Visit note: supplier of school workshop equipment

They want a compact cantilever filament printer for classrooms: one upright at one side, the bed open on the others, so that a class can watch and reach the print. They expect to take 3,000 a year, delivered assembled.

What it must do:
- Print 120 x 135 x 100 mm at 70 mm/s from 1.75 mm filament. Nearly all of it is PLA, and a solid block of full size weighs 2 kg.
- Run its single nozzle at up to 260 °C. They stock 0.4 mm nozzles of the V6 pattern (M6, 12.5 mm long), and these must fit.
- Print from a microSD card without a computer, and also over USB.
- Run on 100 to 240 V through a C14 inlet, to IEC 62368-1.

Where it stands: on shelves. It gets 340 mm of width and 430 mm of depth, counting everything that moves, and 480 mm of height with its cables. The reel hangs outside that space, on a hook-on holder which they supply. One teacher carries the machine, so 9 kg at most.

Hands: pupils will touch it everywhere. Every sheet edge that a hand can reach must be broken. A blocked hot end must come out from the front with hand tools, leaving the drives alone.

Money: the works cost should stay near 140 euros, bought parts included. We are a sheet-metal shop. There is no budget for sheet-metal press dies, nor for any mould larger than a hand, and the assembly bench has keys and drivers but no alignment fixtures.

# The design

**What moves, and how heavy it is**

The upright is given, so the first question is what travels front to back. If the tower travels, it takes its covers, three motors and the arm along, about 4 kg on every stroke. If the bed travels, it is about 0.9 kg, and 2.9 kg only under the largest print. I move the bed. The price is depth: a carrier 230 mm long with 154 mm of travel and 3 mm screw heads at each end sweeps 390 mm, inside the 430.

The feeder could ride on the head. Its motor weighs 0.28 kg, nearly as much as the whole head, and would nearly double the load at the end of the arm. So the feeder goes to the top of the tower and pushes the filament through a 4 x 2 mm tube. That costs some friction and a softer response, which PLA tolerates.

For the frame I compare aluminium profiles with folded sheet. Profiles would still need a closed box for the mains. Sheet is our own trade and makes frame and box in one, so the cost aim decides it: 2 mm DC01, laser-cut and folded, with no dies. The base is 280 x 168 mm, its front sloped at 45 degrees for the panel. The tower is 102 x 110 mm. Going to 3 mm on the base shell and tower skins would add about 1.3 kg and leave little or nothing of the mass limit.

**Straight rods without fixtures**

All axes run on 8 mm hardened rods with 45 mm ball bushes. The bench can't align anything, so the rods must do it. Each bush sits in a moulded housing on four M4 screws, each rod end in an aluminium clamp on two M3 screws. They hang on a slack screw until the rod is through, then get tightened. One housing serves seven places and one clamp twelve. That makes 21,000 housings a year from one small PA6-GF30 mould, and 36,000 clamps sawn from one extrusion. The bush is pressed up to a lip on its housing, and that lip is the home stop, so the stop doesn't depend on how far a bush was pressed.

On Y the rods travel with the bed, 100 mm apart, through two fixed housings. A full print and the bed weigh 28 N, or 14 N a rod. With the bed at mid-stroke and 201 mm between clamps, that bends a rod by 14 x 201³ / (48 x 210,000 x 201) = 0.06 mm. A second bush on each rod would steady the bed at its ends, but would lengthen carrier and sweep by 45 mm for the same travel. I leave it out.

On Z the rods are 64 mm apart. The outer one has two bushes, 66 mm apart, because they take the arm's tilting moment. Measured from the lead screw, the head at its far end gives 3.1 N x 0.2 m = 0.62 N m, or 9 N on each, and the arm's own weight adds to that. The arm is a folded channel 73 mm deep: two X rods 44 mm apart with 19 mm clamps take 63 mm, and the bends most of the rest.

**Force at each axis**

X and Y have NEMA 17 motors, 20-tooth pulleys and 6 mm belts. At 1.25 A I count on 0.18 N m, which on a 6.37 mm radius is 28 N peak, and I plan on 20 N running. The loaded bed at 3 m/s² needs 2.9 x 3 = 9 N plus friction. At 70 mm/s the motor turns only 1.75 times a second. Two idlers wrap the Y belt round its pulley. The Y motor hangs on a plate in slots of the deck, so its belt is tensioned from above.

Z has a motor with a Tr8 screw of 2 mm lead for its shaft. With 8 mm of lead, the 14 N of arm and head would turn the screw back with about 0.018 N m, and only the motor's detent and friction would hold them when the current is off. With 2 mm it is a quarter of that, and the thread climbs 2 mm in 22, or 0.09. That is less than its friction of about 0.15, so it locks. At 1.25 A the motor would press with 0.22 N m x 2π / 0.002 m x 0.35, or about 240 N. I set it to 0.5 A, which gives 0.088 N m and about 97 N.

In the feeder, 100 bar on a 1.75 mm filament is 24 N before the tube's friction. The motor gives 0.21 N m on a wheel radius of 5.5 mm, or 38 N. A sprung lever presses the roller on the filament with 60 N.

**Keeping 260 °C in the block**

The customer's nozzle screws into an aluminium block and seats on a stainless heat break. The break's neck is 3 mm across, bored 2 mm and 3 mm long, about 47 K/W. With the heat sink at 45 °C it leaks 215 / 47 = 4.6 W. Two fans, one for the sink and one for the print, would be easier to control, but a single 40 mm fan is cheaper and lighter. A moulded duct divides its air: the fin gaps offer about 208 mm² and the slot to the nozzle 100 mm², so roughly two thirds go through the fins.

Without a guard, pupils could touch the block, whose underside is only 5.5 mm above the nozzle's tip. So a folded steel guard lies 2.5 mm above the tip, with a 9.2 mm hole for the nozzle and five slots, 4 mm wide, for the print's air. Its sides rise past the block and leave gaps of 8 mm at most. The duct's two lower screws hold it to the shroud.

The sink stands on two standoffs, screwed from the front. With the guard's two screws out and the arm up, the guard comes off downwards. Two more screws, on top, hold the fan shroud. It is slotted open at the rear, so with them out it slides off forwards past the tube fitting. With the heater and thermistor unplugged and the tube pulled from its fitting, two screws then free the hot end, and the belt stays where it is.

**A cold bed**

Heating 368 cm² at 0.4 W/cm² would need nearly 150 W, twice the supply that everything else asks for. PLA sticks to a textured film, so the bed stays cold and the money stays in the budget. The plate is 2.5 mm aluminium on four springs with thumbwheels. Each spring presses with 21 N as fitted, more than the whole 20 N print, so the print's weight can't lift a thumbwheel off its seat.

**Mains, board and leads**

The inlet has a fuse and a two-pole switch. The supply is a bought, enclosed unit of 24 V and 72 W with covered terminals. Heating up with all motors on takes 2.17 A of its 3. Mains stays at the rear of the base, and shell and bottom cover each have an earth stud. The board lies behind the sloped panel with display, knob, card slot and stop button, and the vented end wall has an opening for its USB socket. Supply, heater and fans each have a kind of socket that no other lead fits. The head's six leads run in one 6 mm sleeve down the tower's corner and arch to the head together with the feed tube. Ties on the shroud and tower take the pull.

**Order of building**

The end walls are welded into the shell before coating. Then come board and inlet, Y housings and drive, tower foot, Z motor and rods. The arm is lowered over the rods, followed by carriage, belt, hot end and guard. The cap arrives with most of its feeder built up, and panel and covers close the tower. The bed goes on next. Supply and base fan sit on the bottom cover, which is wired lying beside the base, with loops in the leads so that it can be opened again.

**Against the brief**

- Print size: met, with 124.5 x 154 x 102.5 mm between stops.
- Speed of 70 mm/s: met on motor force; print quality at that speed is to be tested.
- 2 kg print: to be tested near the ends of travel, where its weight hangs up to 90 mm off the single bush on each rod. The bed plate also sags 0.3 to 0.4 mm under a load of that weight at its middle. A usual print of 100 g causes a twentieth of that.
- 260 °C: to be tested, above all the duct, which ends 3 mm from the block. How warm the guard gets, whether small fingers stay off the block, and how much air the guard leaves the print, are to be tested too.
- Nozzles: met, M6 and 2 + 3 + 7.5 = 12.5 mm long. Filament: met, 1.75 mm in bores of at least 1.9 mm up to the nozzle. Inlet: met, a C14 before a supply for 100 to 240 V.
- Card: the panel's socket takes a microSD card; a print from it without a computer has yet to be tried.
- USB: the board's type B socket, 12 x 11 mm, faces an opening of 13 x 12.5 mm in the end wall, so a plug gets in. Printing over it is to be tested.
- IEC 62368-1: missed as long as the heater lacks the cut-out described below; the rest is to be tested.
- Width and depth: met, 305 and 390 mm.
- Height: about 411 mm over the cable arch with the head near home and the arm near its top. The arch shifts with the head, so the highest point is to be tested.
- Mass: 7 to 8 kg by estimate, to be weighed.
- Reel holder: a bridge on the tower's side takes its hook; the fit is to be tried.
- Edges: not shown yet. The model breaks them by 0.3 mm on the bed carrier and on the bottom cover's rim, because fingers can find it when lifting. All other sheet is still drawn sharp, bed plate and guard included, and its drawings must call for tumbling or brushing before release.
- Hot end from the front: met.
- 140 euros: not costed. Folded sheet, the shared housing and clamp, the single head fan and the cold bed all serve it.
- Moulds: the three moulded parts are at most 43 mm long; whether their moulds stay within a hand's size has to be settled with the toolmaker.

I accept some weak spots, except where a pupil could be hurt. Z has no brake, so its screw has to lock, or the hot nozzle could sink onto a hand. A hand caught under the nozzle can't push the arm up either, so it is to be tested whether pressing the sprung bed down frees it. The nozzle's tip has to stay bare below its guard and can still burn a finger, so a label on the shroud must warn of it; the model doesn't show one yet. The motors run open loop, so a lost step goes unnoticed. The heater has two switches in series but no thermal fuse. A runaway could start a fire, so one switch must obey a cut-out with its own sensor on the block, not the firmware. This protection is missing: the model doesn't have it, and that holds up the release. Its circuit and tripping point have to be worked out, and so has the room for two more leads in the sleeve and a fourth plug at the shroud, so that the hot end still comes out. Sink and print share one fan, so print cooling can't be turned off alone. The mains rocker is out of easy reach at the rear, so a red latching button on the panel cuts the 24 V. It sits at the right end, where the bed doesn't pass over it.

design.py (build123d, millimetres) builds the pieces and their assembly, and ends with product, the parts list, where each made piece names the folder of its shop programs. Its other words: bodies: what moves as one, the first standing still; joins: how the copies of a body hold; joints: a tree, each at 0 in the pose drawn; stops: copies that meet at the end of a range; couples: gears, screws, belts and cables; followers: pushed along until they touch; springs: their two ends; cables: drawn only; order: each copy with the way it comes from, and how far; show: about six seconds of the product at work; bends: pressed aside as the other moves; in_place: wound, tied or threaded where it sits; carries: the load of its use; yearly: how many are made in a year; spec: the ratings, loads, sizes and flows of such a product; drives: what moves each axis; tools: tool points with their payload; unit: two parts of one bought reducer or screw. Part 1 of 4:

FILE: design.py
"""Compact cantilever filament printer, 120 x 135 x 100. x runs from the tower to the arm's tip, y from the rear wall to the operator."""
import math

from build123d import *


# ---- sheet and holes
T, THIN, BEND_R = 2, 1.5, 1.5  # housing steel; light steel; inside radius of all bends
BEND = T + BEND_R  # a bend's outside radius in housing steel
M2, M3, M4, M6 = 2, 3, 4, 6
CLEAR3, CLEAR4, THREAD_LEAD, EDGE = 3.4, 4.5, 0.6, 0.3  # the last two: chamfers on an M6 thread and on a turned or brushed edge
SINK_HOLE, SINK = 3.6, 2.24 * M3  # countersink for ISO 10642 M3
CLINCH_HOLE, CLINCH, WASHER = 4.2, (6.3, 1.5, 0.9), (7, 3.2, 0.5)  # M3 clinch nuts and standoffs; the nut's body and shank; ISO 7089 M3
CLINCH4_HOLE, CLINCH4 = 5.4, (7.9, 2, 0.9)  # M4 clinch nuts

# ---- base
BASE_W, BASE_D = 280, 168
FOOT_D, FOOT_H, FOOT_SEAT = 20, 12, 3
BASE_Z = FOOT_H + THIN  # the shell's lower edge
DECK_Z = 76
CHAMFER_Y, CHAMFER_Z = 8, 10  # along the rear edge
SLOPE_Y, SLOPE = 116, 45  # where the sloped front leaves the deck
LIP_Z = DECK_Z - (BASE_D - SLOPE_Y) * math.tan(math.radians(SLOPE))
RETURN, FOOT_TAB, FOOT_TABS = 13, 24, (21, 142)  # the flange under the rear wall; the feet's tabs, on its ends and on the end walls
FEET = [(x, y) for x in (14, BASE_W - 14) for y in (15, 147)]
COVER_SCREWS = [(BASE_W / 2 + k * 98, 8) for k in (-1, 0, 1)]
VENT_Y, VENT_Z, VENT_PITCH, VENT_ROWS, VENT = 66, 44, 20, 10, (12, 4.5)
INLET_X, INLET_Z, INLET_CUT, INLET_SCREWS, INLET_T = 99, 37.5, (47.5, 27.5), 40, 3  # IEC 60320 C14 module
INLET_NOTCH, INLET_TONGUE = 12, 9  # the rear wall runs straight down behind the inlet's lower ear, to seat its nut
EARTH_AT, COVER_EARTH_AT = (138, 30), (191, 62)  # studs in the deck and in the bottom cover
GROMMET_AT, GROMMET, SWITCH_GROMMET, SMALL_GROMMET = (80, 70), (19, 25, 31), (10, 13, 16), (6, 8, 11)  # bore, hole and flange
SUPPLY_AT, SUPPLY, SUPPLY_HOLES = (238, 78), (78, 110, 36), (62, 74)
SUPPLY_VENT, SUPPLY_VENTS = (20, 3), [(200 + 6 * k, 150) for k in range(9)]  # they draw the fan's air past the supply
CORD, TIE_HOLES = 6, 7  # the sheathed cords and the harness's sleeve; a tie round them goes through two holes this far apart
LOOP_AT, LOOP_R = (150, 26), 20  # the mains cord's service loop
DECK_TIE, COVER_TIES = (LOOP_AT[0], LOOP_AT[1] + LOOP_R), ((LOOP_AT[0] + LOOP_R, LOOP_AT[1]), (154, 128))  # the last holds the 24 V cord
BASE_FAN_AT = (90, 88)
FAN, FAN_T, FAN_HOLES, FAN_BORE = 40, 10, 32, 37.4

# ---- control panel and board: x as in the product, y down the slope
PANEL = Plane((0, SLOPE_Y, DECK_Z), x_dir=(1, 0, 0), z_dir=(0, math.sin(math.radians(SLOPE)), math.cos(math.radians(SLOPE))))
BOARD_DEPTH, BOARD_T = 16, 1.6  # from the panel's face to the board's
BOARD_X, BOARD_Y = (3, 148), (-6, 61)
BOARD_HOLES = [(x, y) for x in (28, 142) for y in (9, 56)]
BOARD_HOLE = 3.2
DISPLAY_AT, DISPLAY, DISPLAY_VIEW, DISPLAY_H, DISPLAY_PINS = (85, 38), (60, 42), (52, 30), 13.5, -19  # the last: its row of pins, from its middle
KNOB_AT, RESET_AT, CARD_AT = (38, 36), (44, 54), (131, 42)
RESET_H = BOARD_DEPTH - 1  # sunk in its hole, so that a finger on the knob can't press it
CARD_SOCKET, CARD_SLOT, CARD_FLOOR = (3.4, 14, 15), (1.1, 11.2), 5  # its mouth lies in the panel, and a microSD card, 11 x 15, stands 4 out of it
USB_Y, USB_DEPTH, USB_HOLE = 52, 11, (13, 12.5)
USB_SOCKET, USB_MOUTH, USB_TONGUE = (16, 12, 11), (8.4, 7.8, 9), (5.6, 3.2)  # type B
STOP_AT, STOP_BODY, STOP_D, STOP_CAP_H, STOP_HOLE = (15, 34), (12, 12, 10), 11, BOARD_DEPTH + 4, 12  # it stands 4 out of the panel, clear of the bed
SOCKET_Y = 0  # the row of sockets on the board's back
SOCKETS = {"Z switch": 8, "E motor": 20.5, "Z motor": 35.5, "X motor": 50.5, "Y motor": 65.5, "X switch": 78, "Y switch": 87,
           "thermistor": 96, "head fan": 105, "base fan": 114, "heater": 124.5, "supply": 138}
XH_PITCH, VH_PITCH, PH_PITCH = 2.5, 3.96, 2  # JST series
PAIR_SPAN = {"supply": 2 * VH_PITCH, "heater": VH_PITCH, "head fan": PH_PITCH, "base fan": PH_PITCH}  # between a pair's two pins, where the socket is no XH
DRIVERS = {name: (SOCKETS[f"{name} motor"], 19) for name in "EZXY"}  # in a row, under one heat sink
DRIVER, DRIVER_SINK = (7.8, 4.4, 1.1), (54, 7, 7)

# ---- tower
TOWER_X, TOWER_Y, TOWER_W, TOWER_D = 50, 62, 102, 110
CAP_Z = 347
TRAY_FLANGE, TRAY_CORNER = 17, 6  # cap and foot: depth of the flanges, and how far these stop short of the corners
TOWER_MID = (DECK_Z + CAP_Z) / 2
COVER_H, COVER_FLANGE, SEAM = 261, 28, 0.2
OPEN_FLANGE = 25  # on the arm's side, 3 clear of the inner Z guide
PANEL_NOTCH, PANEL_NOTCH_Z = 3, 103  # one in each seam
TOWER_SCREW_Z = (CAP_Z - DECK_Z) / 2 - 12  # above and below the middle
FACE_SCREW_X, FLANGE_SCREW_Y, PANEL_SCREW_Y = 35, 36, 10  # each side of the middle
FOOT_SCREWS = [(TOWER_X + x, 100) for x in (-30, 30)]
HARNESS_AT, HARNESS_SLOT = (84, 18), CORD + 0.5  # the harness is laid into the cap from the side, with its plugs on
TOWER_TIE_Y, TOWER_TIES = 20, (80, 0, -80)  # they hold it to the rear cover, above and below the middle
SPOOL_Z, SPOOL_W, SPOOL_L, SPOOL_BRIDGE, SPOOL_H, SPOOL_WINDOW = 185, 38, 68, 39, 8, 30

# ---- guides, common to the three axes
ROD, ROD_CHAMFER, BUSH_D, BUSH_L = 8, 0.5, 15, 45  # long linear ball bush LM8LUU
HOUSING_W, HOUSING_L, HOUSING_T, HOUSING_H, HOUSING_R, HOUSING_HOLES = 34, 30, 8, 12, 9.5, (25, 18)
HOUSING_WALL, DRAFT, PRESS = 2.2, 1, 0.03
BUSH_PRESS = 0.05  # 0.3 % of strain, 29 MPa round the bore
BUSH_GROOVES, BUSH_GROOVE = 35, (14.3, 1.1)  # over both of the bush's ring grooves, and their size
STOP_W, STOP_T, STOP_H = 8, 2, 7.3  # the bush is pressed up to a lip of its housing, and the lip is the axis's stop at home
INSERT_D, INSERT_LEAD = 5.6, 0.4  # at the root of its knurl
CLAMP_L, CLAMP_W, CLAMP_BACK, CLAMP_TIP = 13, 19, 10, 7.5
CLAMP_SCREW, CLAMP_BORE = 6.5, 8.03  # its two screws stand this far across and behind the rod
ROD_HOLE = 9  # in the sheet behind a clamp, which floats to its rod
HOME_STOP = CLAMP_L + STOP_T + BUSH_L / 2  # from a clamp's seat to the middle of a guide at home
COLLAR_D, COLLAR_L = 14, 5

# ---- motors, belts and switches
MOTOR, MOTOR_L, LONG_MOTOR_L, MOTOR_HOLES, PILOT = 42.3, 34, 40, 31, 22  # NEMA 17; Z and the feeder have the long one
SHAFT, SHAFT_L, SHAFT_FLAT = 5, 20, 2
PITCH, TEETH, BELT_W = 2, 20, 6  # GT2
PULLEY_R = PITCH * TEETH / (2 * math.pi)
BELT_BACK, BELT_LAND, BELT_TIP = 0.38, 0.26, 0.96  # back, land and tooth tip from the cords
BELT_T, TOOTH_D = BELT_BACK + BELT_TIP, 1.1
PULLEY_L, PULLEY_BELT = 16, 11.5  # the belt's middle from the hub's end
IDLER_D, IDLER_L = 12, 10
TAKE_UP = 1.5  # slots for the X idler's bolt and the Y drive's screws: each belt is set over more than one tooth, to about 12 N
SWITCH_T, SWITCH_HOLES, SWITCH_PRESSED = 6.4, 9.5, 8.7  # the lever's height over the holes at the stop, midway between its click and its own end
SWITCH_HINGE = (-8.6, 7.6)

# ---- arm and X axis
ARM_Y, ARM_Z, ARM_H, ARM_FLANGE, ARM_TIP, ARM_END = 45, 256.5, 73, 14, 293, 24
ARM_ROOT, ARM_FLANGE_X = 62, 91  # where web and upper flange begin, and the lower flange
SLOT_X, SLOT_H, SLOT_Z = (102, 267), 38, 254.5
X_ROD_Y, X_ROD_Z, X_RODS = 61, 255, 44
X_RODS_Z = [X_ROD_Z - X_RODS / 2, X_ROD_Z + X_RODS / 2]
X_BELT_Y, X_IDLER_X = 58, 278.5
BRACKET_X, BRACKET_Y, BRACKET_FOOT, BRACKET_LEG = 86.5, 74, 12.5, 21
BRACKET_SCREWS, BRACKET_LUG = [(75.5, X_ROD_Z + s * 27) for s in (-1, 1)], 10  # a key reaches them past the Z rod
X_MOTOR_X = 54
X_ROD_L = ARM_TIP - BRACKET_X + T - 1
HEAD_X = 144
X_HOME, X_TRAVEL = BRACKET_X + HOME_STOP, 124.5
X_END = X_HOME + X_TRAVEL

# ---- head
PLATE_Y = X_ROD_Y + HOUSING_H
POST_X, POST_D, POST_L = 6.5, 4.5, 20  # the two sleeves that take the belt's ends
POST_Z = ARM_Z - PULLEY_R + BELT_TIP + POST_D / 2
TAILS, LOOP_TIE = ((-1, 24, 37), (1, 20.5, 23)), 14  # side, outer tie and end of each belt tail, and its inner tie, from the head's middle
CLIP_X, CLIP_D, CLIP_WIRE, CLIP_LEG = -39.5, 5, 0.7, 10  # the clip spring on the belt
NOZZLE_Y, NOZZLE_Z = 92, 206.5
NOZZLE_CONE, NOZZLE_HEX, NOZZLE_AF, NOZZLE_THREAD, NOZZLE_BORE, ORIFICE = 2, 3, 7, 7.5, 2, 0.4  # V6 standard: M6, 12.5 long
BLOCK_Z = NOZZLE_Z + NOZZLE_CONE + NOZZLE_HEX + 0.5  # the nozzle seats on the heat break, not on the block
BLOCK_W, BLOCK_Y, BLOCK_H = 16, (-12, 8), 11.5
HEATER_D, HEATER_L, HEATER_Y, SENSOR_AT, SENSOR_L, SENSOR_DEPTH = 6, 20, -7.5, (5, 8), 3, 3.8
BREAK_Z = NOZZLE_Z + NOZZLE_CONE + NOZZLE_HEX + NOZZLE_THREAD
BREAK_LOW, BREAK_NECK, BREAK_L, NECK_D = 5, 3, 22, 3  # all metal; the neck's 47 K/W keep the heat sink under 45 C with the block at 260
BREAK_COLLAR, RELIEF_D, BREAK_RELIEF, BREAK_MOUTH = (7, 1), 4.6, 2, 3.2  # the collar seats under the heat sink, and the mouth is coned
BREAK_SEAT, FUNNEL = BREAK_LOW + BREAK_NECK + BREAK_COLLAR[1], 60  # FUNNEL: the angle of the cones that lead the filament in
SINK_Z, SINK_H, SINK_W, SINK_D = BREAK_Z + BREAK_SEAT, 34.5, 25, 20
SINK_CORE, FINS, FIN_T, FIN_PITCH = 9, 5, 1.6, 4.2
SINK_TOP = SINK_Z + SINK_H
SINK_STANDOFF = 12  # two, pressed into the carriage plate: the posts screw to their rear, and the heat sink slides on to their front
SHROUD_SCREWS, FITTING_SLOT = [(x, 5) for x in (-9.5, 9.5)], 12  # on the heat sink's top, from the nozzle's axis
FAN_Z, FAN_Y, SHROUD_Z, SHROUD_LIP = 235.5, 25, 212.5, 18  # the fan's outlet and the lip's end lie this far before the nozzle's axis
SHROUD_Y = NOZZLE_Y + FAN_Y + FAN_T  # inside of its front
DUCT_L, DUCT_WALL, DUCT_BOSS, DUCT_GAP, DUCT_PILOT = 9, 1.6, 6, 0.3, 2.5
DUCT_R, DUCT_CORNER, SHUT_OFF = DUCT_WALL / 2, 1.5, 3  # between its walls; in the plenum's corners; the lean of its open underside, where the mould's halves meet
GUARD_Z, GUARD_TOP, GUARD_Y, GUARD_HOLE = NOZZLE_Z + 2.5, 232, (-16, 15), 9.2  # underside and top; its sides' ends, from the nozzle's axis; the nozzle's hole
GUARD_SLOTS, GUARD_SLOT_W, GUARD_SLOT_Y = [5.5 * k for k in range(-2, 3)], 4, (6.5, 14.5)  # for the print's air
CHUTE_W, CHUTE_L, CHUTE, LEDGE = 24, 14, 35, (4, 7)  # the chute's roof points at the nozzle's tip, and leaves a slot of 100 mm2 over the lip
CONNECTOR, CONNECTOR_AT = (22, 7), (1, 21)  # length and height of a mated pair, and the middle of the three on the shroud
CONNECTORS = {"thermistor": (-6.25, 5.5), "heater": (0, 7), "head fan": (6.25, 5.5)}  # place and width; the heater's fits no other
STAY_X, STAY_Y, STAY_W, STAY_TIE_Z = 16, -5.5, 9, 283  # the shroud's upright tab, to which the harness is tied
X_SWITCH, TONGUE = (X_HOME - FAN / 2 - SWITCH_PRESSED, X_ROD_Z + 2), 15

# ---- Z axis
SLIDE_Y = ARM_Y - T
Z_ROD_Y, Z_RODS_X, Z_ROD_L = SLIDE_Y - HOUSING_H, (19, 83), CAP_Z - DECK_Z - 2 * T - 0.5
Z_SCREW_AT, Z_SCREW_D, Z_SCREW_L, LEAD = (51, 32), 8, 200, 2  # Tr8 x 2, which locks by friction
NUT_FLANGE, NUT_T, NUT_BARREL, NUT_L, NUT_CIRCLE, NUT_Z = 22, 3.5, 10.2, 15, 16, 216
Z_DOWN, Z_UP = 95.5, 7  # 102 lie above the home switch's click
Z_LOW = DECK_Z + T + HOME_STOP + Z_DOWN
Z_HOUSINGS = [(Z_RODS_X[0], Z_LOW), (Z_RODS_X[0], 277), (Z_RODS_X[1], ARM_Z)]
Z_SWITCH_Y, Z_SWITCH_Z, Z_SWITCH_STEP = 72, 112, 4  # two more pairs of holes lie above, for a thicker bed

# ---- bed and Y axis
BED_X, BED_Y, BED_W, BED_L, BED_T, BED_Z, BED_SCREWS = 190, 80, 160, 230, 2.5, 108, (150, 220)
MAT, MAT_T, MAT_CORNER = (BED_W - 1, BED_L - 1), 0.4, 14
CARRIER_W, CARRIER_Z, CARRIER_END, WING_DROP = 120, 102.5, 22, 9.5
WING_Z = CARRIER_Z - WING_DROP
Y_RODS, Y_ROD_Z, Y_ROD_L = 100, DECK_Z + HOUSING_H, BED_L - 1
Y_MID = 79  # middle of the housings and the drive
Y_BELT_Z, ANCHOR_X, ANCHOR_BAR, ANCHOR_SLOT = 91, 205.5, 2.5, (2.5, 8)
Y_BELT_X = ANCHOR_X - ANCHOR_BAR / 2 - BELT_TIP
Y_MOTOR_X, Y_MOTOR_DROP = 170, 3  # spacers keep its plate under the heads of the housing's screws
Y_PLATE, Y_PLATE_HOLES = (42, 60), (20, 50)  # the plate slides under the deck, so that the belt is set from above
Y_IDLERS = [(Y_BELT_X - BELT_BACK - IDLER_D / 2, Y_MID + s * (PULLEY_R + BELT_BACK + IDLER_D / 2)) for s in (-1, 1)]
Y_FREE = BED_L / 2 - THIN - HOME_STOP
Y_HOME, Y_END = Y_MID - BED_Y - Y_FREE, Y_MID - BED_Y + Y_FREE + STOP_T
Y_SWITCH, Y_SWITCH_RISE = (217, BED_Y + BED_L / 2 - THIN + Y_HOME - SWITCH_PRESSED), 4
Y_WIRE_AT = (212, 84)
WHEEL_D, WHEEL_T, WHEEL_HUB, WHEEL_HUB_H = 20, 4.5, 9, 1.5
BED_SPRING = (6, 0.8, BED_Z - WING_Z)  # outside, wire, fitted length

# ---- feeder
FEED_AT, FEED_Z = (50, 45), 355.5  # the motor's axis; the filament's height
FEED_D, FEED_BORE, FEED_L, FEED_WHEEL_Z, FEED_SET = 11, 5.02, 10, 349.5, 2.5
PINCH_D, PINCH_L = 10, 4  # bearing 623
FILAMENT_HOLE, FILAMENT_MOUTH, LOAD_ANGLE = 2.5, 4.2, 6.5  # for filament 1.75; the hole is in line with the tube when the lever stands this far open
FILAMENT_Y = FEED_AT[1] - FEED_D / 2 - 0.7  # the knurl bites 0.2 into it
PIVOT = (FEED_AT[0] - MOTOR_HOLES / 2, FEED_AT[1] - MOTOR_HOLES / 2)
PINCH = (MOTOR_HOLES / 2, MOTOR_HOLES / 2 - (FEED_D + PINCH_D) / 2)  # from the pivot
LEVER_Z, LEVER_H, LEVER_R, LOBE_R, LEVER_ARM, LEVER_L, LEVER_STEP = 351, 9, 5.5, 8, (-5, 3), 37, (32, 7)
SLEEVE_D, SLEEVE_L, SLEEVE_FLANGE, SLEEVE_BORE = 5, 6.5, 8, 3.2
FITTING_X, SPRING_X, SPRING_Y, PEG_L = 70, 58.5, 57, 6  # outer faces of the two tabs
FEED_SPRING = (8, 1, SPRING_X - T - PIVOT[0] - LEVER_ARM[1])
FITTING_L, FITTING_THREAD, FITTING_BORE = 11, 7, 4.1  # push-in fitting M6 for a 4 mm tube
GUIDE_D, GUIDE_L, GUIDE_SPIGOT, GUIDE_BORE, GUIDE_MOUTH = 4.8, 4.8, (4.15, 5), 1.9, 4.4  # the funnel between the nip and the tube
WRAP_D = 11

X, Y, Z = Vector(1, 0, 0), Vector(0, 1, 0), Vector(0, 0, 1)
UP = (Align.CENTER, Align.CENTER, Align.MIN)
DOWN = (Align.CENTER, Align.CENTER, Align.MAX)


def at(point, way=Z, x=None):
    """A place whose z points along way."""
    return Plane(point, x_dir=x, z_dir=way).location


def grid(centre, across, along=None):
    """The four corners of a hole pattern."""
    return [(centre[0] + i * across / 2, centre[1] + j * (along or across) / 2) for i in (-1, 1) for j in (-1, 1)]


def rect(u0, u1, v0, v1, r=0):
    with BuildSketch() as s:
        with Locations(((u0 + u1) / 2, (v0 + v1) / 2)):
            RectangleRounded(abs(u1 - u0), abs(v1 - v0), r) if r else Rectangle(abs(u1 - u0), abs(v1 - v0))
    return s.sketch


def outline(*corners):
    """A polygon; a third number rounds that corner."""
    with BuildSketch() as s:
        flat = [c[:2] for c in corners]
        turn = sum(a[0] * b[1] - a[1] * b[0] for a, b in zip(flat, flat[1:] + flat[:1]))
        Polygon(*(flat if turn > 0 else flat[::-1]), align=None)
        for c in (c for c in corners if len(c) == 3):
            fillet(s.vertices().sort_by_distance((c[0], c[1], 0))[0], c[2])
    return s.sketch


def rounds(d, centres):
    with BuildSketch() as s:
        with Locations(*centres):
            Circle(d / 2)
    return s.sketch


def slots(size, centres):
    with BuildSketch() as s:
        with Locations(*centres):
            SlotOverall(*size)
    return s.sketch


def folded(t, *path):
    """The section of a folded sheet: one face follows path, and the metal lies to its left."""
    p = [Vector(q) for q in path]
    ways = [(b - a).normalized() for a, b in zip(p, p[1:])]
    left = [Z.cross(w) for w in ways]
    near, far = [path[0]], [tuple(p[0] + left[0] * t)[:2]]
    for k in range(1, len(p) - 1):
        outside = ways[k - 1].cross(ways[k]).Z > 0
        mitre = p[k] + (left[k - 1] + left[k]) * (t / (1 + left[k - 1].dot(left[k])))
        near.append((*path[k], BEND_R + t * outside))
        far.append((mitre.X, mitre.Y, BEND_R + t * (not outside)))
    return outline(*near, path[-1], tuple(p[-1] + left[-1] * t)[:2], *far[::-1])


def across_x(x):
    return Plane.YZ.offset(x)


def across_y(y):
    """Sketch axes x and z; it faces the rear."""
    return Plane.XZ.offset(-y)


def level(z):
    return Plane.XY.offset(z)


def countersunk(t):
    """What a countersink for an M3 screw takes from a sheet whose face is z = 0."""
    with BuildPart() as p:
        Cylinder(SINK_HOLE / 2, t, align=DOWN)
        Cone(SINK_HOLE / 2, SINK / 2, (SINK - SINK_HOLE) / 2, align=DOWN)
    return p.part


def grille(centre):
    """Slots over a 40 mm fan."""
    with BuildSketch() as s:
        for k, length in ((-3, 18), (-2, 30), (-1, 35), (0, 36), (1, 35), (2, 30), (3, 18)):
            with Locations((centre[0], centre[1] + 5 * k)):
                SlotOverall(length, 3)
    return s.sketch


def tie_holes(centre, across, span=TIE_HOLES):
    """The two holes of a cable tie, side by side along across."""
    return rounds(CLEAR3, [Vector(centre) + across * (s * span / 2) for s in (-1, 1)])


def clamp_holes(rod, back):
    """The two screws of a rod clamp; back is the way from the rod to them."""
    return [(rod[0] + CLAMP_SCREW * (back[0] + s * back[1]), rod[1] + CLAMP_SCREW * (back[1] + s * back[0])) for s in (-1, 1)]


Z_CLAMP_HOLES = [h for x in Z_RODS_X for h in clamp_holes((x, Z_ROD_Y), (0, 1))]
X_CLAMP_HOLES = [h for z in X_RODS_Z for h in clamp_holes((X_ROD_Y, z), (-1, 0))]
Y_CLAMP_HOLES = [h for s in (-1, 1) for h in clamp_holes((s * Y_RODS / 2, Y_ROD_Z), (0, 1))]
Y_HOUSING_HOLES = [h for s in (-1, 1) for h in grid((BED_X + s * Y_RODS / 2, Y_MID), *HOUSING_HOLES)]
Y_DRIVE_HOLES = grid((Y_MOTOR_X, Y_MID), *Y_PLATE_HOLES)
X_HOUSING_HOLES = [h for z in X_RODS_Z for h in grid((0, z), *HOUSING_HOLES[::-1])]
Z_HOUSING_HOLES = [h for centre in Z_HOUSINGS for h in grid(centre, *HOUSING_HOLES)]
NUT_HOLES = grid(Z_SCREW_AT, NUT_CIRCLE / math.sqrt(2))
EITHER = (-1, 1)


# ======== base
BASE_PROFILE = [(BASE_D, BASE_Z), (BASE_D, LIP_Z), (SLOPE_Y, DECK_Z), (CHAMFER_Y, DECK_Z), (0, DECK_Z - CHAMFER_Z), (0, BASE_Z)]


def base_section():
    return folded(T, *BASE_PROFILE, (FOOT_TABS[0], BASE_Z))


def end_wall(x, inward):
    """It is welded into the shell's end, and the seam is ground flush. A tab takes the front foot."""
    tab, top = (FOOT_TABS[1], BASE_D - T), BASE_Z + BEND + 0.5
    with BuildPart() as wall:
        with BuildSketch(across_x(x)):
            add(outline(BASE_PROFILE[0], *[(*p, BEND) for p in BASE_PROFILE[1:]]))
            add([base_section(), rect(tab[0] - 1, BASE_D, BASE_Z, top)], mode=Mode.SUBTRACT)  # with a bend relief
        extrude(amount=inward * T)
        extrude(across_y(tab[0]) * folded(T, *[(x, top), (x, BASE_Z), (x + inward * FOOT_TAB, BASE_Z)][::inward]), tab[1] - tab[0], dir=Y)
        extrude(level(BASE_Z) * rounds(CLINCH_HOLE, FEET[1::2]), T, mode=Mode.SUBTRACT)
    return wall.part


def make_end_wall():
    return end_wall(BASE_W, -1)


def make_vented_wall():
    vents = [(VENT_Y + VENT_PITCH * (k - (n - 1) / 2), VENT_Z + row * VENT_ROWS) for row, n in ((-1, 4), (0, 3), (1, 4)) for k in range(n)]
    with BuildPart() as wall:
        add(end_wall(0, 1))
        with BuildSketch(Plane.YZ):
            with Locations(*vents):
                RectangleRounded(*VENT, 1)
        extrude(amount=T, mode=Mode.SUBTRACT)
        with Locations(PANEL.location * Pos(0, USB_Y, -USB_DEPTH)):
            Box(2 * T, *USB_HOLE, mode=Mode.SUBTRACT)
    return wall.part


def make_base_shell():
    with BuildPart() as shell:
        extrude(Plane.YZ * base_section(), BASE_W, dir=X)
        extrude(level(BASE_Z) * rect(FOOT_TAB, BASE_W - FOOT_TAB, RETURN, BASE_D / 2, 3), T, mode=Mode.SUBTRACT)
        with BuildSketch(Plane.XZ):
            with Locations((INLET_X, INLET_Z)):
                RectangleRounded(*INLET_CUT, 2)
        extrude(amount=-T, mode=Mode.SUBTRACT)
        extrude(level(BASE_Z) * rect(INLET_X - INLET_NOTCH / 2, INLET_X + INLET_NOTCH / 2, 0, RETURN), BEND + 0.5, mode=Mode.SUBTRACT)
        extrude(Plane.XZ * rect(INLET_X - INLET_TONGUE / 2, INLET_X + INLET_TONGUE / 2, BASE_Z, BASE_Z + BEND + 0.5), -T)
        extrude(Plane.XZ * rounds(CLEAR3, [(INLET_X, INLET_Z + s * INLET_SCREWS / 2) for s in EITHER]), -T, mode=Mode.SUBTRACT)
        with BuildSketch(PANEL):
            with Locations(DISPLAY_AT):
                RectangleRounded(*DISPLAY_VIEW, 2)
            with Locations(CARD_AT):
                RectangleRounded(CARD_SOCKET[0] + 1, CARD_SOCKET[1] + 1, 0.5)
            add([rounds(8, [KNOB_AT]), rounds(CLEAR4, [RESET_AT]), rounds(STOP_HOLE, [STOP_AT]), rounds(CLINCH_HOLE, BOARD_HOLES)])
        extrude(amount=-T, mode=Mode.SUBTRACT)
        with BuildSketch(level(DECK_Z)):
            add([rounds(PILOT + 0.3, [Z_SCREW_AT, (Y_MOTOR_X, Y_MID)]), rounds(GROMMET[1], [GROMMET_AT]), rounds(SWITCH_GROMMET[1], [Y_WIRE_AT]), tie_holes(DECK_TIE, Y)])
            add([rounds(CLEAR3, grid(Z_SCREW_AT, MOTOR_HOLES) + Z_CLAMP_HOLES), rounds(CLEAR4, Y_HOUSING_HOLES), rounds(CLINCH_HOLE, FOOT_SCREWS), rounds(M4, [EARTH_AT])])
            add([rounds(CLINCH4_HOLE, Y_IDLERS), slots((M3 + TAKE_UP, CLEAR3), Y_DRIVE_HOLES)])
            add(rounds(M2, [(Y_SWITCH[0] + s * SWITCH_HOLES / 2, Y_SWITCH[1]) for s in EITHER]))
        extrude(amount=-T, mode=Mode.SUBTRACT)
        extrude(level(BASE_Z) * rounds(CLINCH_HOLE, FEET[::2] + COVER_SCREWS), T, mode=Mode.SUBTRACT)
    return shell.part


def make_bottom_cover():
    with BuildPart() as cover:
        with BuildSketch():
            add(rect(1, BASE_W - 1, 1, BASE_D - 0.5, 2))
            add(rounds(CLEAR3, FEET + COVER_SCREWS), mode=Mode.SUBTRACT)
            add([rounds(CLEAR3, grid(SUPPLY_AT, *SUPPLY_HOLES) + grid(BASE_FAN_AT, FAN_HOLES)), grille(BASE_FAN_AT), rounds(M4, [COVER_EARTH_AT])], mode=Mode.SUBTRACT)
            add([tie_holes(p, across) for p, across in zip(COVER_TIES, (X, Y))], mode=Mode.SUBTRACT)
            with Locations(*SUPPLY_VENTS):
                SlotOverall(*SUPPLY_VENT, rotation=90, mode=Mode.SUBTRACT)
        extrude(amount=THIN)
        chamfer([edge for k in (0, -1) for edge in cover.faces().sort_by(Axis.Z)[k].outer_wire().edges()], EDGE)  # fingers find the rim when lifting
    return cover.part


# ======== tower; x and y as in the product
def tower_tray(way):
    """Cap or foot: the outer face lies on z = 0, and four flanges stand up (1) or down (-1). Three of them take clinch nuts."""
    w, d, h = TOWER_W / 2 - T, TOWER_D / 2 - T, way * TRAY_FLANGE
    screw = way * ((CAP_Z - DECK_Z) / 2 - TOWER_SCREW_Z)
    u = lambda middle, half: [(middle - half, h), (middle - half, 0), (middle + half, 0), (middle + half, h)][::way]
    with BuildPart() as tray:
        extrude(across_y(TOWER_Y) * folded(T, *u(TOWER_X, w)), d - TRAY_CORNER, both=True)
        extrude(across_x(TOWER_X) * folded(T, *u(TOWER_Y, d)), w - TRAY_CORNER, both=True)
        extrude(across_y(TOWER_Y) * rounds(CLINCH_HOLE, [(TOWER_X + s * FACE_SCREW_X, screw) for s in EITHER]), d, both=True, mode=Mode.SUBTRACT)
        extrude(across_x(TOWER_X) * rounds(CLINCH_HOLE, [(TOWER_Y + s * y, screw) for s in EITHER for y in (PANEL_SCREW_Y, FLANGE_SCREW_Y)]), -w, mode=Mode.SUBTRACT)
    return tray.part


def make_tower_foot():
    with BuildPart() as foot:
        add(tower_tray(1))
        with BuildSketch():
            add([rounds(PILOT + 0.3, [Z_SCREW_AT]), rounds(GROMMET[2] + 1, [GROMMET_AT]), rounds(CLEAR3, grid(Z_SCREW_AT, MOTOR_HOLES) + Z_CLAMP_HOLES + FOOT_SCREWS)])
        extrude(amount=T, mode=Mode.SUBTRACT)
    return foot.part


def make_tower_cap():
    with BuildPart() as cap:
        add(tower_tray(-1))
        with BuildSketch():
            add([rounds(PILOT + 0.3, [FEED_AT]), rounds(SMALL_GROMMET[1], [HARNESS_AT]), rounds(CLEAR3, grid(FEED_AT, MOTOR_HOLES) + Z_CLAMP_HOLES)])
        extrude(amount=-T, mode=Mode.SUBTRACT)
        extrude(rect(HARNESS_AT[0], TOWER_X + TOWER_W / 2, *[HARNESS_AT[1] + s * HARNESS_SLOT / 2 for s in EITHER]), -TRAY_FLANGE, mode=Mode.SUBTRACT)
    return cap.part


def make_tower_cover():
    """About the tower's middle; the front one is the rear one upside down."""
    w, d = TOWER_W / 2, TOWER_D / 2
    with BuildPart() as cover:
        extrude(folded(T, (-w, COVER_FLANGE - d), (-w, -d), (w, -d), (w, OPEN_FLANGE - d)), COVER_H / 2, both=True)
        for z in TOWER_TIES:
            extrude(across_x(w) * tie_holes((TOWER_TIE_Y - TOWER_Y, z), X), -T, mode=Mode.SUBTRACT)
        with Locations(*[at((x, -d, z), -Y) for x, z in grid((0, 0), 2 * FACE_SCREW_X, 2 * TOWER_SCREW_Z)],
                       *[at((-w, -FLANGE_SCREW_Y, s * TOWER_SCREW_Z), -X) for s in EITHER]):
            add(countersunk(T), mode=Mode.SUBTRACT)
    return cover.part


def make_side_panel():
    """Its outer face lies on x = 0, about its middle."""
    switch = [(Z_SWITCH_Y - TOWER_Y + s * SWITCH_HOLES / 2, Z_SWITCH_Z - TOWER_MID + k * Z_SWITCH_STEP) for s in EITHER for k in range(3)]
    edge = TOWER_D / 2 - COVER_FLANGE - SEAM
    with BuildPart() as panel:
        with BuildSketch(Plane.YZ):
            Rectangle(2 * edge, COVER_H)
            add([rounds(M2, switch), rounds(PANEL_NOTCH, [(s * edge, PANEL_NOTCH_Z - TOWER_MID) for s in EITHER])], mode=Mode.SUBTRACT)
        extrude(amount=T)
        with Locations(*[at((0, y, z), -X) for y, z in grid((0, 0), 2 * PANEL_SCREW_Y, 2 * TOWER_SCREW_Z)]):
            add(countersunk(T), mode=Mode.SUBTRACT)
    return panel.part


def make_spool_bracket():
    """A bridge for the spool holder's hook; its feet lie on x = 0."""
    foot, span, w = SPOOL_L / 2, SPOOL_BRIDGE / 2, SPOOL_W / 2
    with BuildPart() as bracket:
        extrude(Plane.XZ * folded(THIN, (-THIN, foot), (-THIN, span), (-SPOOL_H, span), (-SPOOL_H, -span), (-THIN, -span), (-THIN, -foot)), w, both=True)
        fillet(bracket.edges().filter_by(Axis.X).filter_by(lambda e: abs(e.center().Z) > foot - 0.1), 3)
        with BuildSketch(across_x(-SPOOL_H)):
            RectangleRounded(SPOOL_WINDOW, SPOOL_WINDOW, 1)
        extrude(amount=THIN, mode=Mode.SUBTRACT)
        with BuildSketch(Plane.YZ):
            with Locations((0, foot), (0, -foot)):
                RectangleRounded(24, 3, 1)
        extrude(amount=-THIN, mode=Mode.SUBTRACT)
    return bracket.part


# ======== guides
def housing_pocket():
    """The cross-shaped hollow between the four inserts."""
    a, b, c, d = HOUSING_W / 2 - HOUSING_WALL, HOUSING_HOLES[1] / 2 - 5, HOUSING_HOLES[0] / 2 - 6, HOUSING_L / 2 - HOUSING_WALL
    quarter = [(a, b, 1), (c, b, 2), (c, d, 1)]
    half = quarter + [(-u, v, r) for u, v, r in quarter[::-1]]
    with BuildPart() as pocket:
        extrude(outline(*half, *[(-u, -v, r) for u, v, r in half]), HOUSING_T - HOUSING_WALL, taper=DRAFT)
    return pocket.part


def insert_holes():
    """The inserts are pressed in from the seat."""
    r = (INSERT_D - PRESS) / 2
    with BuildPart() as holes:
        with Locations(*grid((0, 0), *HOUSING_HOLES)):
            Cylinder(r, HOUSING_T, align=UP)
            Cone(r + INSERT_LEAD, r, INSERT_LEAD, align=UP)
    return holes.part


BORE_MOUTH = (BUSH_D / 2 - 0.7, BUSH_D / 2 + 0.8, 1.5)  # the cone that leads the bush in


def housing_body():
    """The housing without its bore."""
    lean = math.tan(math.radians(DRAFT))
    flank, end = HOUSING_R / math.cos(math.radians(DRAFT)) + lean * (HOUSING_H - HOUSING_T), HOUSING_L / 2
    touch = (HOUSING_R * math.cos(math.radians(DRAFT)), HOUSING_H + HOUSING_R * math.sin(math.radians(DRAFT)))
    finger = HOUSING_H - BUSH_D / 2 - 0.2  # it runs under the bush to the lip
    tip = BUSH_L / 2 + STOP_T + 0.75 * lean * finger
    with BuildPart() as housing:
        extrude(rect(-HOUSING_W / 2, HOUSING_W / 2, -end, end, 2), HOUSING_T, taper=DRAFT)
        add(housing_pocket(), mode=Mode.SUBTRACT)
        with BuildSketch(Plane.XZ):
            with Locations((0, HOUSING_H)):
                Circle(HOUSING_R)
            Polygon((flank, HOUSING_T), touch, (-touch[0], touch[1]), (-flank, HOUSING_T), align=None)
        extrude(amount=end, both=True)
        extrude(Plane.YZ * outline((-end, 0), (end, 0), (end - 30 * lean, 30), (30 * lean - end, 30)), HOUSING_W, both=True, mode=Mode.INTERSECT)
        extrude(rect(-STOP_W / 2, STOP_W / 2, -tip, 1 - end), finger, taper=DRAFT)
        extrude(rect(-STOP_W / 2, STOP_W / 2, -tip, lean * finger - BUSH_L / 2), STOP_H, taper=DRAFT)
        add(insert_holes(), mode=Mode.SUBTRACT)
        with Locations(at((0, end, HOUSING_H), Y)):
            Cone(*BORE_MOUTH, align=DOWN, mode=Mode.SUBTRACT)
    return housing.part


def make_bush_housing():
    """Its seat lies on z = 0, the rod runs along y, and home lies toward -y."""
    with BuildPart() as housing:
        add(housing_body())
        extrude(Plane.XZ * rounds(BUSH_D - BUSH_PRESS, [(0, HOUSING_H)]), HOUSING_L / 2, both=True, mode=Mode.SUBTRACT)
    return housing.part


CLAMP_LEAD = 0.5
CLAMP_SECTION = [(-CLAMP_W / 2, -CLAMP_BACK, 1), (CLAMP_W / 2, -CLAMP_BACK, 1), (CLAMP_W / 2, -2, 3), (5, CLAMP_TIP, 2), (-5, CLAMP_TIP, 2), (-CLAMP_W / 2, -2, 3)]


def make_rod_clamp():
    """The rod runs along z from the seat on z = 0, and the set screw comes from +y."""
    with BuildPart() as clamp:
        extrude(outline(*CLAMP_SECTION), CLAMP_L)
        extrude(rounds(CLAMP_BORE, [(0, 0)]) + rounds(M3, clamp_holes((0, 0), (0, -1))), CLAMP_L, mode=Mode.SUBTRACT)
        chamfer(clamp.edges().filter_by(GeomType.CIRCLE).filter_by(lambda e: abs(e.radius - CLAMP_BORE / 2) < 0.01), CLAMP_LEAD)
        with Locations(at((0, 0, CLAMP_L / 2), Y)):
            Cylinder(M3 / 2, CLAMP_TIP, align=UP, mode=Mode.SUBTRACT)
    return clamp.part


def guide_rod(length):
    with BuildPart() as rod:
        Cylinder(ROD / 2, length, align=UP)
        chamfer(rod.edges().filter_by(GeomType.CIRCLE), ROD_CHAMFER)
    return rod.part


def make_x_rod():
    return guide_rod(X_ROD_L)


def make_y_rod():
    return guide_rod(Y_ROD_L)


def make_z_rod():
    return guide_rod(Z_ROD_L)


# ======== arm; x and z as in the product, y = 0 on the web's rear face
def make_z_slide():
    """Carries three bush housings, the nut's shelf and the flag for the home switch. The flange on top takes a side push on the arm."""
    left, right, low, high = 2.5, 100, Z_LOW - HOUSING_L / 2, Z_HOUSINGS[1][1] + HOUSING_L / 2
    shelf, root = (Z_SCREW_AT[0] - 12, Z_SCREW_AT[0] + 12), (232, 250)
    flag, edge = Z_SWITCH_Z + SWITCH_PRESSED + Z_DOWN, NUT_Z + BEND + 0.5
    with BuildPart() as slide:
        extrude(Plane.XZ * outline((left, low, 2), (shelf[0] - T, low, 2), (shelf[0] - T, edge), (right, edge, 2), (right, high), (left, high)), T)
        extrude(across_x(left) * folded(T, (ARM_FLANGE, high + BEND + 0.5), (-T, high + BEND + 0.5), (-T, high)), right - left, dir=X)
        extrude(Plane.XZ * rect(0, left + BEND + 0.5, root[0] - T, root[1] + T), T, mode=Mode.SUBTRACT)  # bend reliefs
        extrude(across_x(shelf[0]) * folded(T, (Z_SCREW_AT[1] - ARM_Y - 12, NUT_Z), (0, NUT_Z), (0, NUT_Z + 10)), shelf[1] - shelf[0], dir=X)
        extrude(level(root[0]) * folded(T, (left, 8), (left, -T), (left + 10, -T)), root[1] - root[0])
        y = Z_SWITCH_Y - ARM_Y
        extrude(across_x(left) * outline((8, root[0]), (y - 8, root[0], 3), (y - 8, flag, 1), (y + 12, flag, 1), (y + 12, root[0]), (20, root[1]), (8, root[1])), T, dir=X)
        with BuildSketch(Plane.XZ):
            add([rounds(CLEAR4, Z_HOUSING_HOLES), rounds(CLEAR3, BRACKET_SCREWS), rect(38, 60, 236, 278, 6), rect(12, 30, 232, 260, 6)])
        extrude(amount=T, mode=Mode.SUBTRACT)
        extrude(Plane((0, -ARM_Y, NUT_Z)) * (rounds(NUT_BARREL + 0.3, [Z_SCREW_AT]) + rounds(CLEAR3, NUT_HOLES)), T, mode=Mode.SUBTRACT)
    return slide.part


def make_arm():
    top, low, flat = ARM_Z + ARM_H / 2, ARM_Z - ARM_H / 2, ARM_TIP - BEND
    with BuildPart() as arm:
        extrude(across_x(ARM_FLANGE_X) * folded(T, (ARM_FLANGE, top), (0, top), (0, low), (ARM_FLANGE, low)), flat - 0.5 - ARM_FLANGE_X, dir=X)
        extrude(across_x(ARM_ROOT) * folded(T, (ARM_FLANGE, top), (0, top), (0, low + BEND + 0.5)), ARM_FLANGE_X - ARM_ROOT, dir=X)
        extrude(level(low + BEND + 0.5) * folded(T, (flat - 10, 0), (ARM_TIP, 0), (ARM_TIP, ARM_END)), ARM_H - 2 * BEND - 1)
        for z in (low, top - T):  # the flanges run on to close the corners
            extrude(level(z) * rect(flat - 1, ARM_TIP - 1, BEND + 0.5, ARM_FLANGE), T)
        extrude(across_x(ARM_TIP) * rect(BEND + 0.5, ARM_END, low + T + 0.5, top - T - 0.5), -T)
        with BuildSketch(Plane.XZ):
            add(slots((SLOT_X[1] - SLOT_X[0], SLOT_H), [(sum(SLOT_X) / 2, SLOT_Z)]))
            add(slots((M4 + TAKE_UP, CLEAR4), [(X_IDLER_X, ARM_Z)]))  # under the bolt's head
            add([rounds(CLEAR4, Z_HOUSING_HOLES[8:]), rounds(CLEAR3, BRACKET_SCREWS)])
        extrude(amount=-T, mode=Mode.SUBTRACT)
        with BuildSketch(Plane((ARM_TIP, -ARM_Y, 0), x_dir=Y, z_dir=X)):
            add([rounds(CLEAR3, X_CLAMP_HOLES), rounds(ROD_HOLE, [(X_ROD_Y, z) for z in X_RODS_Z])])
        extrude(amount=-T, mode=Mode.SUBTRACT)
    return arm.part


def make_motor_bracket():
    """Two legs for the X rods' clamps, the motor's plate, and a tongue for the home switch."""
    front, flat = BRACKET_Y - ARM_Y, BRACKET_X - BEND - 1.5
    low, top, left = X_RODS_Z[0] - BRACKET_LEG / 2, X_RODS_Z[1] + BRACKET_LEG / 2, X_MOTOR_X - 22
    with BuildPart() as bracket:
        for z in X_RODS_Z:
            extrude(level(z) * folded(T, (BRACKET_X - BRACKET_FOOT, T), (BRACKET_X, T), (BRACKET_X, front), (flat, front)), BRACKET_LEG / 2, both=True)
        for x, z in BRACKET_SCREWS:
            extrude(across_y(T) * rect(x - BRACKET_LUG / 2, x + BRACKET_LUG / 2, z - BRACKET_LUG / 2, z + BRACKET_LUG / 2, 2), T, dir=Y)
        with BuildSketch(across_y(front)):
            add(outline((left, ARM_Z - 22, 3), (flat - 12, low), (flat, low), (flat, top), (flat - 12, top), (left, ARM_Z + 22, 3)))
            add(rect(flat - 2, X_SWITCH[0] + 4, X_SWITCH[1] - TONGUE / 2, X_SWITCH[1] + TONGUE / 2, 1))
            add([rounds(PILOT + 0.3, [(X_MOTOR_X, ARM_Z)]), rounds(CLEAR3, grid((X_MOTOR_X, ARM_Z), MOTOR_HOLES))], mode=Mode.SUBTRACT)
            add(rounds(M2, [(X_SWITCH[0], X_SWITCH[1] + s * SWITCH_HOLES / 2) for s in EITHER]), mode=Mode.SUBTRACT)
        extrude(amount=T)
        extrude(across_y(T) * rounds(CLINCH_HOLE, BRACKET_SCREWS), T, dir=Y, mode=Mode.SUBTRACT)
        with BuildSketch(Plane((BRACKET_X, -ARM_Y, 0), x_dir=Y, z_dir=X)):
            add([rounds(CLEAR3, X_CLAMP_HOLES), rounds(ROD_HOLE, [(X_ROD_Y, z) for z in X_RODS_Z])])
        extrude(amount=-T, mode=Mode.SUBTRACT)
    return bracket.part


# ======== head
def make_carriage_plate():
    with BuildPart() as plate:
        with BuildSketch(Plane.XZ):
            add(rect(-HOUSING_L / 2, HOUSING_L / 2, X_RODS_Z[0] - HOUSING_W / 2 - 1, X_RODS_Z[1] + HOUSING_W / 2 + 1, 2))
            add([rounds(CLEAR4, X_HOUSING_HOLES), rounds(CLINCH_HOLE, [(s * POST_X, POST_Z) for s in EITHER])], mode=Mode.SUBTRACT)
        extrude(amount=-T)
    return plate.part


def sink_section():
    """The corners of the extrusion, with a round root between each two fins."""
    w, root, gap = SINK_W / 2, SINK_CORE / 2, FIN_PITCH - FIN_T
    side = [(w, 0, 0.5)]
    for low in (FIN_T + k * FIN_PITCH for k in range(FINS)):
        side += [(w, low, 0.5), (root, low, 1.3), (root, low + gap, 1.3), (w, low + gap, 0.5)]
    side.append((w, SINK_H, 0.5))
    return side + [(-x, z, r) for x, z, r in side[::-1]]


SINK_THREADS, SINK_BORE = (14.5, 8.5), FITTING_BORE  # M6 from below and from above; the bore between centres the feed tube on the heat break
SINK_SOCKET, SHROUD_DEPTH = (CLINCH_HOLE + 0.1, 3.5), 5.5  # the first takes a standoff's end
TAP_DRILL, M6_DRILL, TAP_ROOM = 2.5, 5, 1.5  # the drills for M3 and M6, and how much deeper than the thread they go


def drilled(d, depth):
    """A blind hole below z = 0, with the drill's point."""
    with BuildPart() as hole:
        revolve(Plane.XZ * outline((0, 0), (d / 2, 0), (d / 2, -depth), (0, -depth - d / 2 / math.tan(math.radians(59)))), Axis.Z)
    return hole.part


def tapped(d, depth, drill=TAP_DRILL):
    """A blind tapped hole below z = 0."""
    with BuildPart() as hole:
        Cylinder(d / 2, depth, align=DOWN)
        add(drilled(drill, depth + TAP_ROOM))
    return hole.part


def countersink(d):
    """A 90 degree cone below z = 0."""
    with BuildPart() as cone:
        Cone(0, d / 2, d / 2, align=DOWN)
    return cone.part


def funnel(mouth, bore):
    """The depth of a cone that leads the filament into a bore."""
    return (mouth - bore) / 2 / math.tan(math.radians(FUNNEL / 2))


def make_heat_sink():
    """It stands on z = 0 about the filament's axis, and air passes along y."""
    with BuildPart() as sink:
        extrude(Plane.XZ * outline(*sink_section()), SINK_D / 2, both=True)
        Cylinder(SINK_BORE / 2, SINK_H, align=UP, mode=Mode.SUBTRACT)
        for end, depth in zip((at((0, 0, 0), -Z), Pos(0, 0, SINK_H)), SINK_THREADS):
            add(end * tapped(M6, depth, M6_DRILL), mode=Mode.SUBTRACT)
        with Locations(*[(*p, SINK_H) for p in SHROUD_SCREWS]):
            add(tapped(M3, SHROUD_DEPTH), mode=Mode.SUBTRACT)
        with Locations(*[at((s * POST_X, -SINK_D / 2, POST_Z - SINK_Z), -Y) for s in EITHER]):
            Cylinder(CLEAR3 / 2, SINK_D, align=DOWN, mode=Mode.SUBTRACT)
            add([drilled(*SINK_SOCKET), countersink(SINK_SOCKET[0] + 2 * EDGE)], mode=Mode.SUBTRACT)
    return sink.part


def make_heat_break():
    r, neck, collar, relief, bore, c = M6 / 2, NECK_D / 2, BREAK_COLLAR[0] / 2, RELIEF_D / 2, NOZZLE_BORE / 2, THREAD_LEAD
    low, high = BREAK_LOW + BREAK_NECK, BREAK_SEAT + BREAK_RELIEF
    with BuildPart() as throat:
        revolve(Plane.XZ * outline((bore, 0), (r - c, 0), (r, c), (r, BREAK_LOW), (neck, BREAK_LOW), (neck, low), (collar, low), (collar, BREAK_SEAT), (relief, BREAK_SEAT), (relief, high),
                                   (r, high), (r, BREAK_L - c), (r - c, BREAK_L), (BREAK_MOUTH / 2, BREAK_L), (bore, BREAK_L - funnel(BREAK_MOUTH, NOZZLE_BORE))), Axis.Z)
    return throat.part


def make_heater_block():
    """It stands on z = 0 about the filament's axis."""
    with BuildPart() as block:
        extrude(rect(-BLOCK_W / 2, BLOCK_W / 2, *BLOCK_Y), BLOCK_H)
        Cylinder(M6 / 2, BLOCK_H, align=UP, mode=Mode.SUBTRACT)
        extrude(Plane.YZ * rounds(HEATER_D, [(HEATER_Y, BLOCK_H / 2)]), BLOCK_W / 2, both=True, mode=Mode.SUBTRACT)
        extrude(rounds(M3, [(0, HEATER_Y)]), BLOCK_H / 2, mode=Mode.SUBTRACT)
        with Locations(at((-BLOCK_W / 2, *SENSOR_AT), -X)):
            add(tapped(M3, SENSOR_DEPTH), mode=Mode.SUBTRACT)
    return block.part


NOZZLE_TIP, NOZZLE_LAND, NOZZLE_RELIEF = 1.2, 1, (RELIEF_D, 1.5)  # the flat round the orifice; the orifice's length; the thread's relief

def make_nozzle():
    """Its tip lies on z = 0."""
    seat, corner = NOZZLE_CONE + NOZZLE_HEX, NOZZLE_AF / math.sqrt(3)
    top, point = seat + NOZZLE_THREAD, (NOZZLE_BORE - ORIFICE) / 2 / math.tan(math.radians(59))
    with BuildPart() as nozzle:
        revolve(Plane.XZ * outline((ORIFICE / 2, 0), (NOZZLE_TIP / 2, 0), (NOZZLE_TIP / 2 + NOZZLE_CONE, NOZZLE_CONE), (corner + 0.1, NOZZLE_CONE), (corner + 0.1, seat), (NOZZLE_RELIEF[0] / 2, seat),
                                   (NOZZLE_RELIEF[0] / 2, seat + NOZZLE_RELIEF[1]), (M6 / 2, seat + NOZZLE_RELIEF[1]), (M6 / 2, top - THREAD_LEAD), (M6 / 2 - THREAD_LEAD, top),
                                   (NOZZLE_BORE / 2, top), (NOZZLE_BORE / 2, NOZZLE_LAND + point), (ORIFICE / 2, NOZZLE_LAND)), Axis.Z)
        with BuildSketch():
            RegularPolygon(corner, 6)
        extrude(amount=top, mode=Mode.INTERSECT)
    return nozzle.part


CONNECTOR_ROW = sum(width for _, width in CONNECTORS.values())
CONNECTOR_TIE = (CONNECTOR_AT[0] + CONNECTOR[0] / 4, CONNECTOR_AT[1])  # round the three sockets


def make_fan_shroud():
    """Carries fan, duct and connectors. Its lip is the floor of the duct's chute, its tab takes the harness's pull, and its finger presses the home switch. y = 0 on the filament's axis."""
    front, w, top = SHROUD_Y - NOZZLE_Y + THIN, FAN / 2, SINK_TOP + THIN
    side, edge, finger, slot = SINK_W / 2, SINK_D / 2, PLATE_Y + T + 0.5 - NOZZLE_Y, FITTING_SLOT / 2
    with BuildPart() as shroud:
        extrude(Plane.YZ * folded(THIN, (SHROUD_LIP, SHROUD_Z), (front, SHROUD_Z), (front, top), (edge, top)), w, both=True)
        with BuildSketch(level(SINK_TOP)):
            add(outline((-side, edge), (-side, -edge, 1), (-w, -edge, 1), (-w, finger), (4.5 - w, finger), (4.5 - w, -edge - 4), (-edge, -edge - 4), (-slot, -edge), (-slot, 0), (slot, 0), (slot, -edge, 2),
                        (side, -edge), (side, edge)))
            add([rounds(FITTING_SLOT, [(0, 0)]), rounds(CLEAR3, SHROUD_SCREWS)], mode=Mode.SUBTRACT)
        extrude(amount=THIN)
        extrude(level(SINK_TOP) * tie_holes(CONNECTOR_TIE, Y, CONNECTOR_ROW + 1), THIN, mode=Mode.SUBTRACT)
        extrude(across_y(STAY_Y) * folded(THIN, (side, SINK_TOP), (STAY_X, SINK_TOP), (STAY_X, STAY_TIE_Z + 5)), STAY_W / 2, both=True)
        with BuildSketch(across_x(STAY_X)):  # two notches keep the tie on
            with Locations(*[(STAY_Y + s * STAY_W / 2, STAY_TIE_Z) for s in EITHER]):
                Rectangle(STAY_W - CORD, 3)
        extrude(amount=-THIN, mode=Mode.SUBTRACT)
        extrude(across_y(front) * (grille((0, FAN_Z)) + rounds(CLEAR3, grid((0, FAN_Z), FAN_HOLES))), THIN, mode=Mode.SUBTRACT)
    return shroud.part


def make_nozzle_guard():
    """Hangs from the shroud's front by the duct's two lower screws, and leaves only the nozzle's tip in reach. y = 0 on the filament's axis."""
    front, w, bend = SHROUD_Y - NOZZLE_Y + 2 * THIN, FAN / 2 + 0.5, THIN + BEND_R + 0.5
    (rear, end), hole = GUARD_Y, FAN_Z - FAN_HOLES / 2
    ear = hole + 4
    with BuildPart() as guard:
        extrude(across_y(rear) * folded(THIN, (-w, GUARD_TOP), (-w, GUARD_Z), (w, GUARD_Z), (w, GUARD_TOP)), end - rear, dir=Y)
        extrude(level(GUARD_Z) * rect(bend - w, w - bend, end - 1, end + 2), THIN)  # between two bend reliefs
        extrude(Plane.YZ * folded(THIN, (end + 1, GUARD_Z), (front, GUARD_Z), (front, ear)), FAN / 2, both=True)
        with BuildSketch(level(GUARD_Z)):
            add([rounds(GUARD_HOLE, [(0, 0)]), *[rect(x - GUARD_SLOT_W / 2, x + GUARD_SLOT_W / 2, *GUARD_SLOT_Y, 1.5) for x in GUARD_SLOTS]])
        extrude(amount=THIN, mode=Mode.SUBTRACT)
        extrude(across_y(front) * (rect(-11, 11, hole - 2.5, ear + 2, 1) + rounds(CLEAR3, [(s * FAN_HOLES / 2, hole) for s in EITHER])), THIN, mode=Mode.SUBTRACT)  # clear of the grille
        fillet([edge for edge in guard.edges() if abs(edge.length - THIN) < 0.01 and edge.center().Z > ear - 0.1], 3)
    return guard.part


DUCT_LOW = SHROUD_Z + THIN + 0.2 - FAN_Z  # it lies just over the shroud's lip
SNOUT, SNOUT_L = (SINK_Z + 1 - FAN_Z, SINK_Z + FINS * FIN_PITCH - DUCT_GAP - FAN_Z), FAN_Y - SINK_D / 2 - DUCT_GAP  # its window, from the fan's axis, and its end
DUCT_UNDERSIDE = Plane((0, DUCT_LOW, 0), z_dir=(0, 1, -math.tan(math.radians(SHUT_OFF))))


def chute(wall):
    """The chute's room, or with a wall its outside; it runs on below the duct."""
    slope, half = math.tan(math.radians(CHUTE)), CHUTE_W / 2 + wall
    roof = Plane((0, NOZZLE_Z - FAN_Z + FAN_Y * slope, 0), z_dir=(0, -1, -slope)).offset(-wall)
    with BuildPart() as wedge:
        extrude(rect(-half, half, DUCT_LOW - CHUTE_L, 0), CHUTE_L, taper=DRAFT)
        split(bisect_by=roof)
        fillet(wedge.faces().filter_by(roof)[0].edges().sort_by(SortBy.LENGTH)[:2], DUCT_R + wall)
    return wedge.part


def duct_hollow():
    """The plenum behind the fan, its two ways out, and the holes for the fan's screws."""
    inner, boss, deep = FAN / 2 - DUCT_WALL, (FAN_HOLES - DUCT_BOSS) / 2, DUCT_L - DUCT_WALL
    quarter = [(inner, boss, DUCT_CORNER), (boss, boss, DUCT_BOSS / 2), (boss, inner, DUCT_CORNER)]
    half = quarter + [(-u, v, r) for u, v, r in quarter[::-1]]
    with BuildPart() as hollow:
        extrude(outline(*half, *[(-u, -v, r) for u, v, r in half]), deep)
        draft(hollow.faces().filter_by(Plane.XY, reverse=True), Plane.XY, DRAFT)
        fillet(hollow.edges().group_by(Axis.Z)[-1], DUCT_R)
        extrude(rect(-SINK_W / 2, SINK_W / 2, *SNOUT, 1), SNOUT_L, taper=DRAFT)
        fillet(hollow.faces().filter_by(Plane.XY).sort_by(Axis.Z)[1].inner_wires()[0].edges(), DUCT_R)
        add(chute(0))
        split(bisect_by=DUCT_UNDERSIDE)
        with Locations(*grid((0, 0), FAN_HOLES)):
            Cylinder(DUCT_PILOT / 2, DUCT_L, align=UP)
            add(at((0, 0, 0), -Z) * countersink(DUCT_PILOT + 1))
    return hollow.part


def make_fan_duct():
    """The fan's outlet lies on z = 0, and y is up. The snout leads two thirds of the air through the fins, the chute the rest to the print, and the wall between shields the block."""
    w, side = FAN / 2, SINK_W / 2 + DUCT_WALL
    with BuildPart() as duct:
        extrude(rect(-w, w, DUCT_LOW, w, 3.4), DUCT_L, taper=DRAFT)
        fillet(duct.edges().group_by(Axis.Z)[-1], DUCT_R + DUCT_WALL)
        extrude(rect(-side, side, SNOUT[0] - DUCT_WALL, SNOUT[1] + DUCT_WALL, 1 + DUCT_WALL), SNOUT_L, taper=DRAFT)
        fillet(duct.faces().filter_by(Plane.XY).sort_by(Axis.Z)[1].inner_wires()[0].edges(), DUCT_R)
        add(chute(DUCT_WALL))
        split(bisect_by=DUCT_UNDERSIDE)
        add(duct_hollow(), mode=Mode.SUBTRACT)
        for s in EITHER:  # two ledges close the gap between fan and lip
            extrude(rect(s * CHUTE_W / 2, s * (CHUTE_W / 2 + LEDGE[0]), DUCT_LOW, -w), -LEDGE[1], taper=DRAFT)
    return duct.part
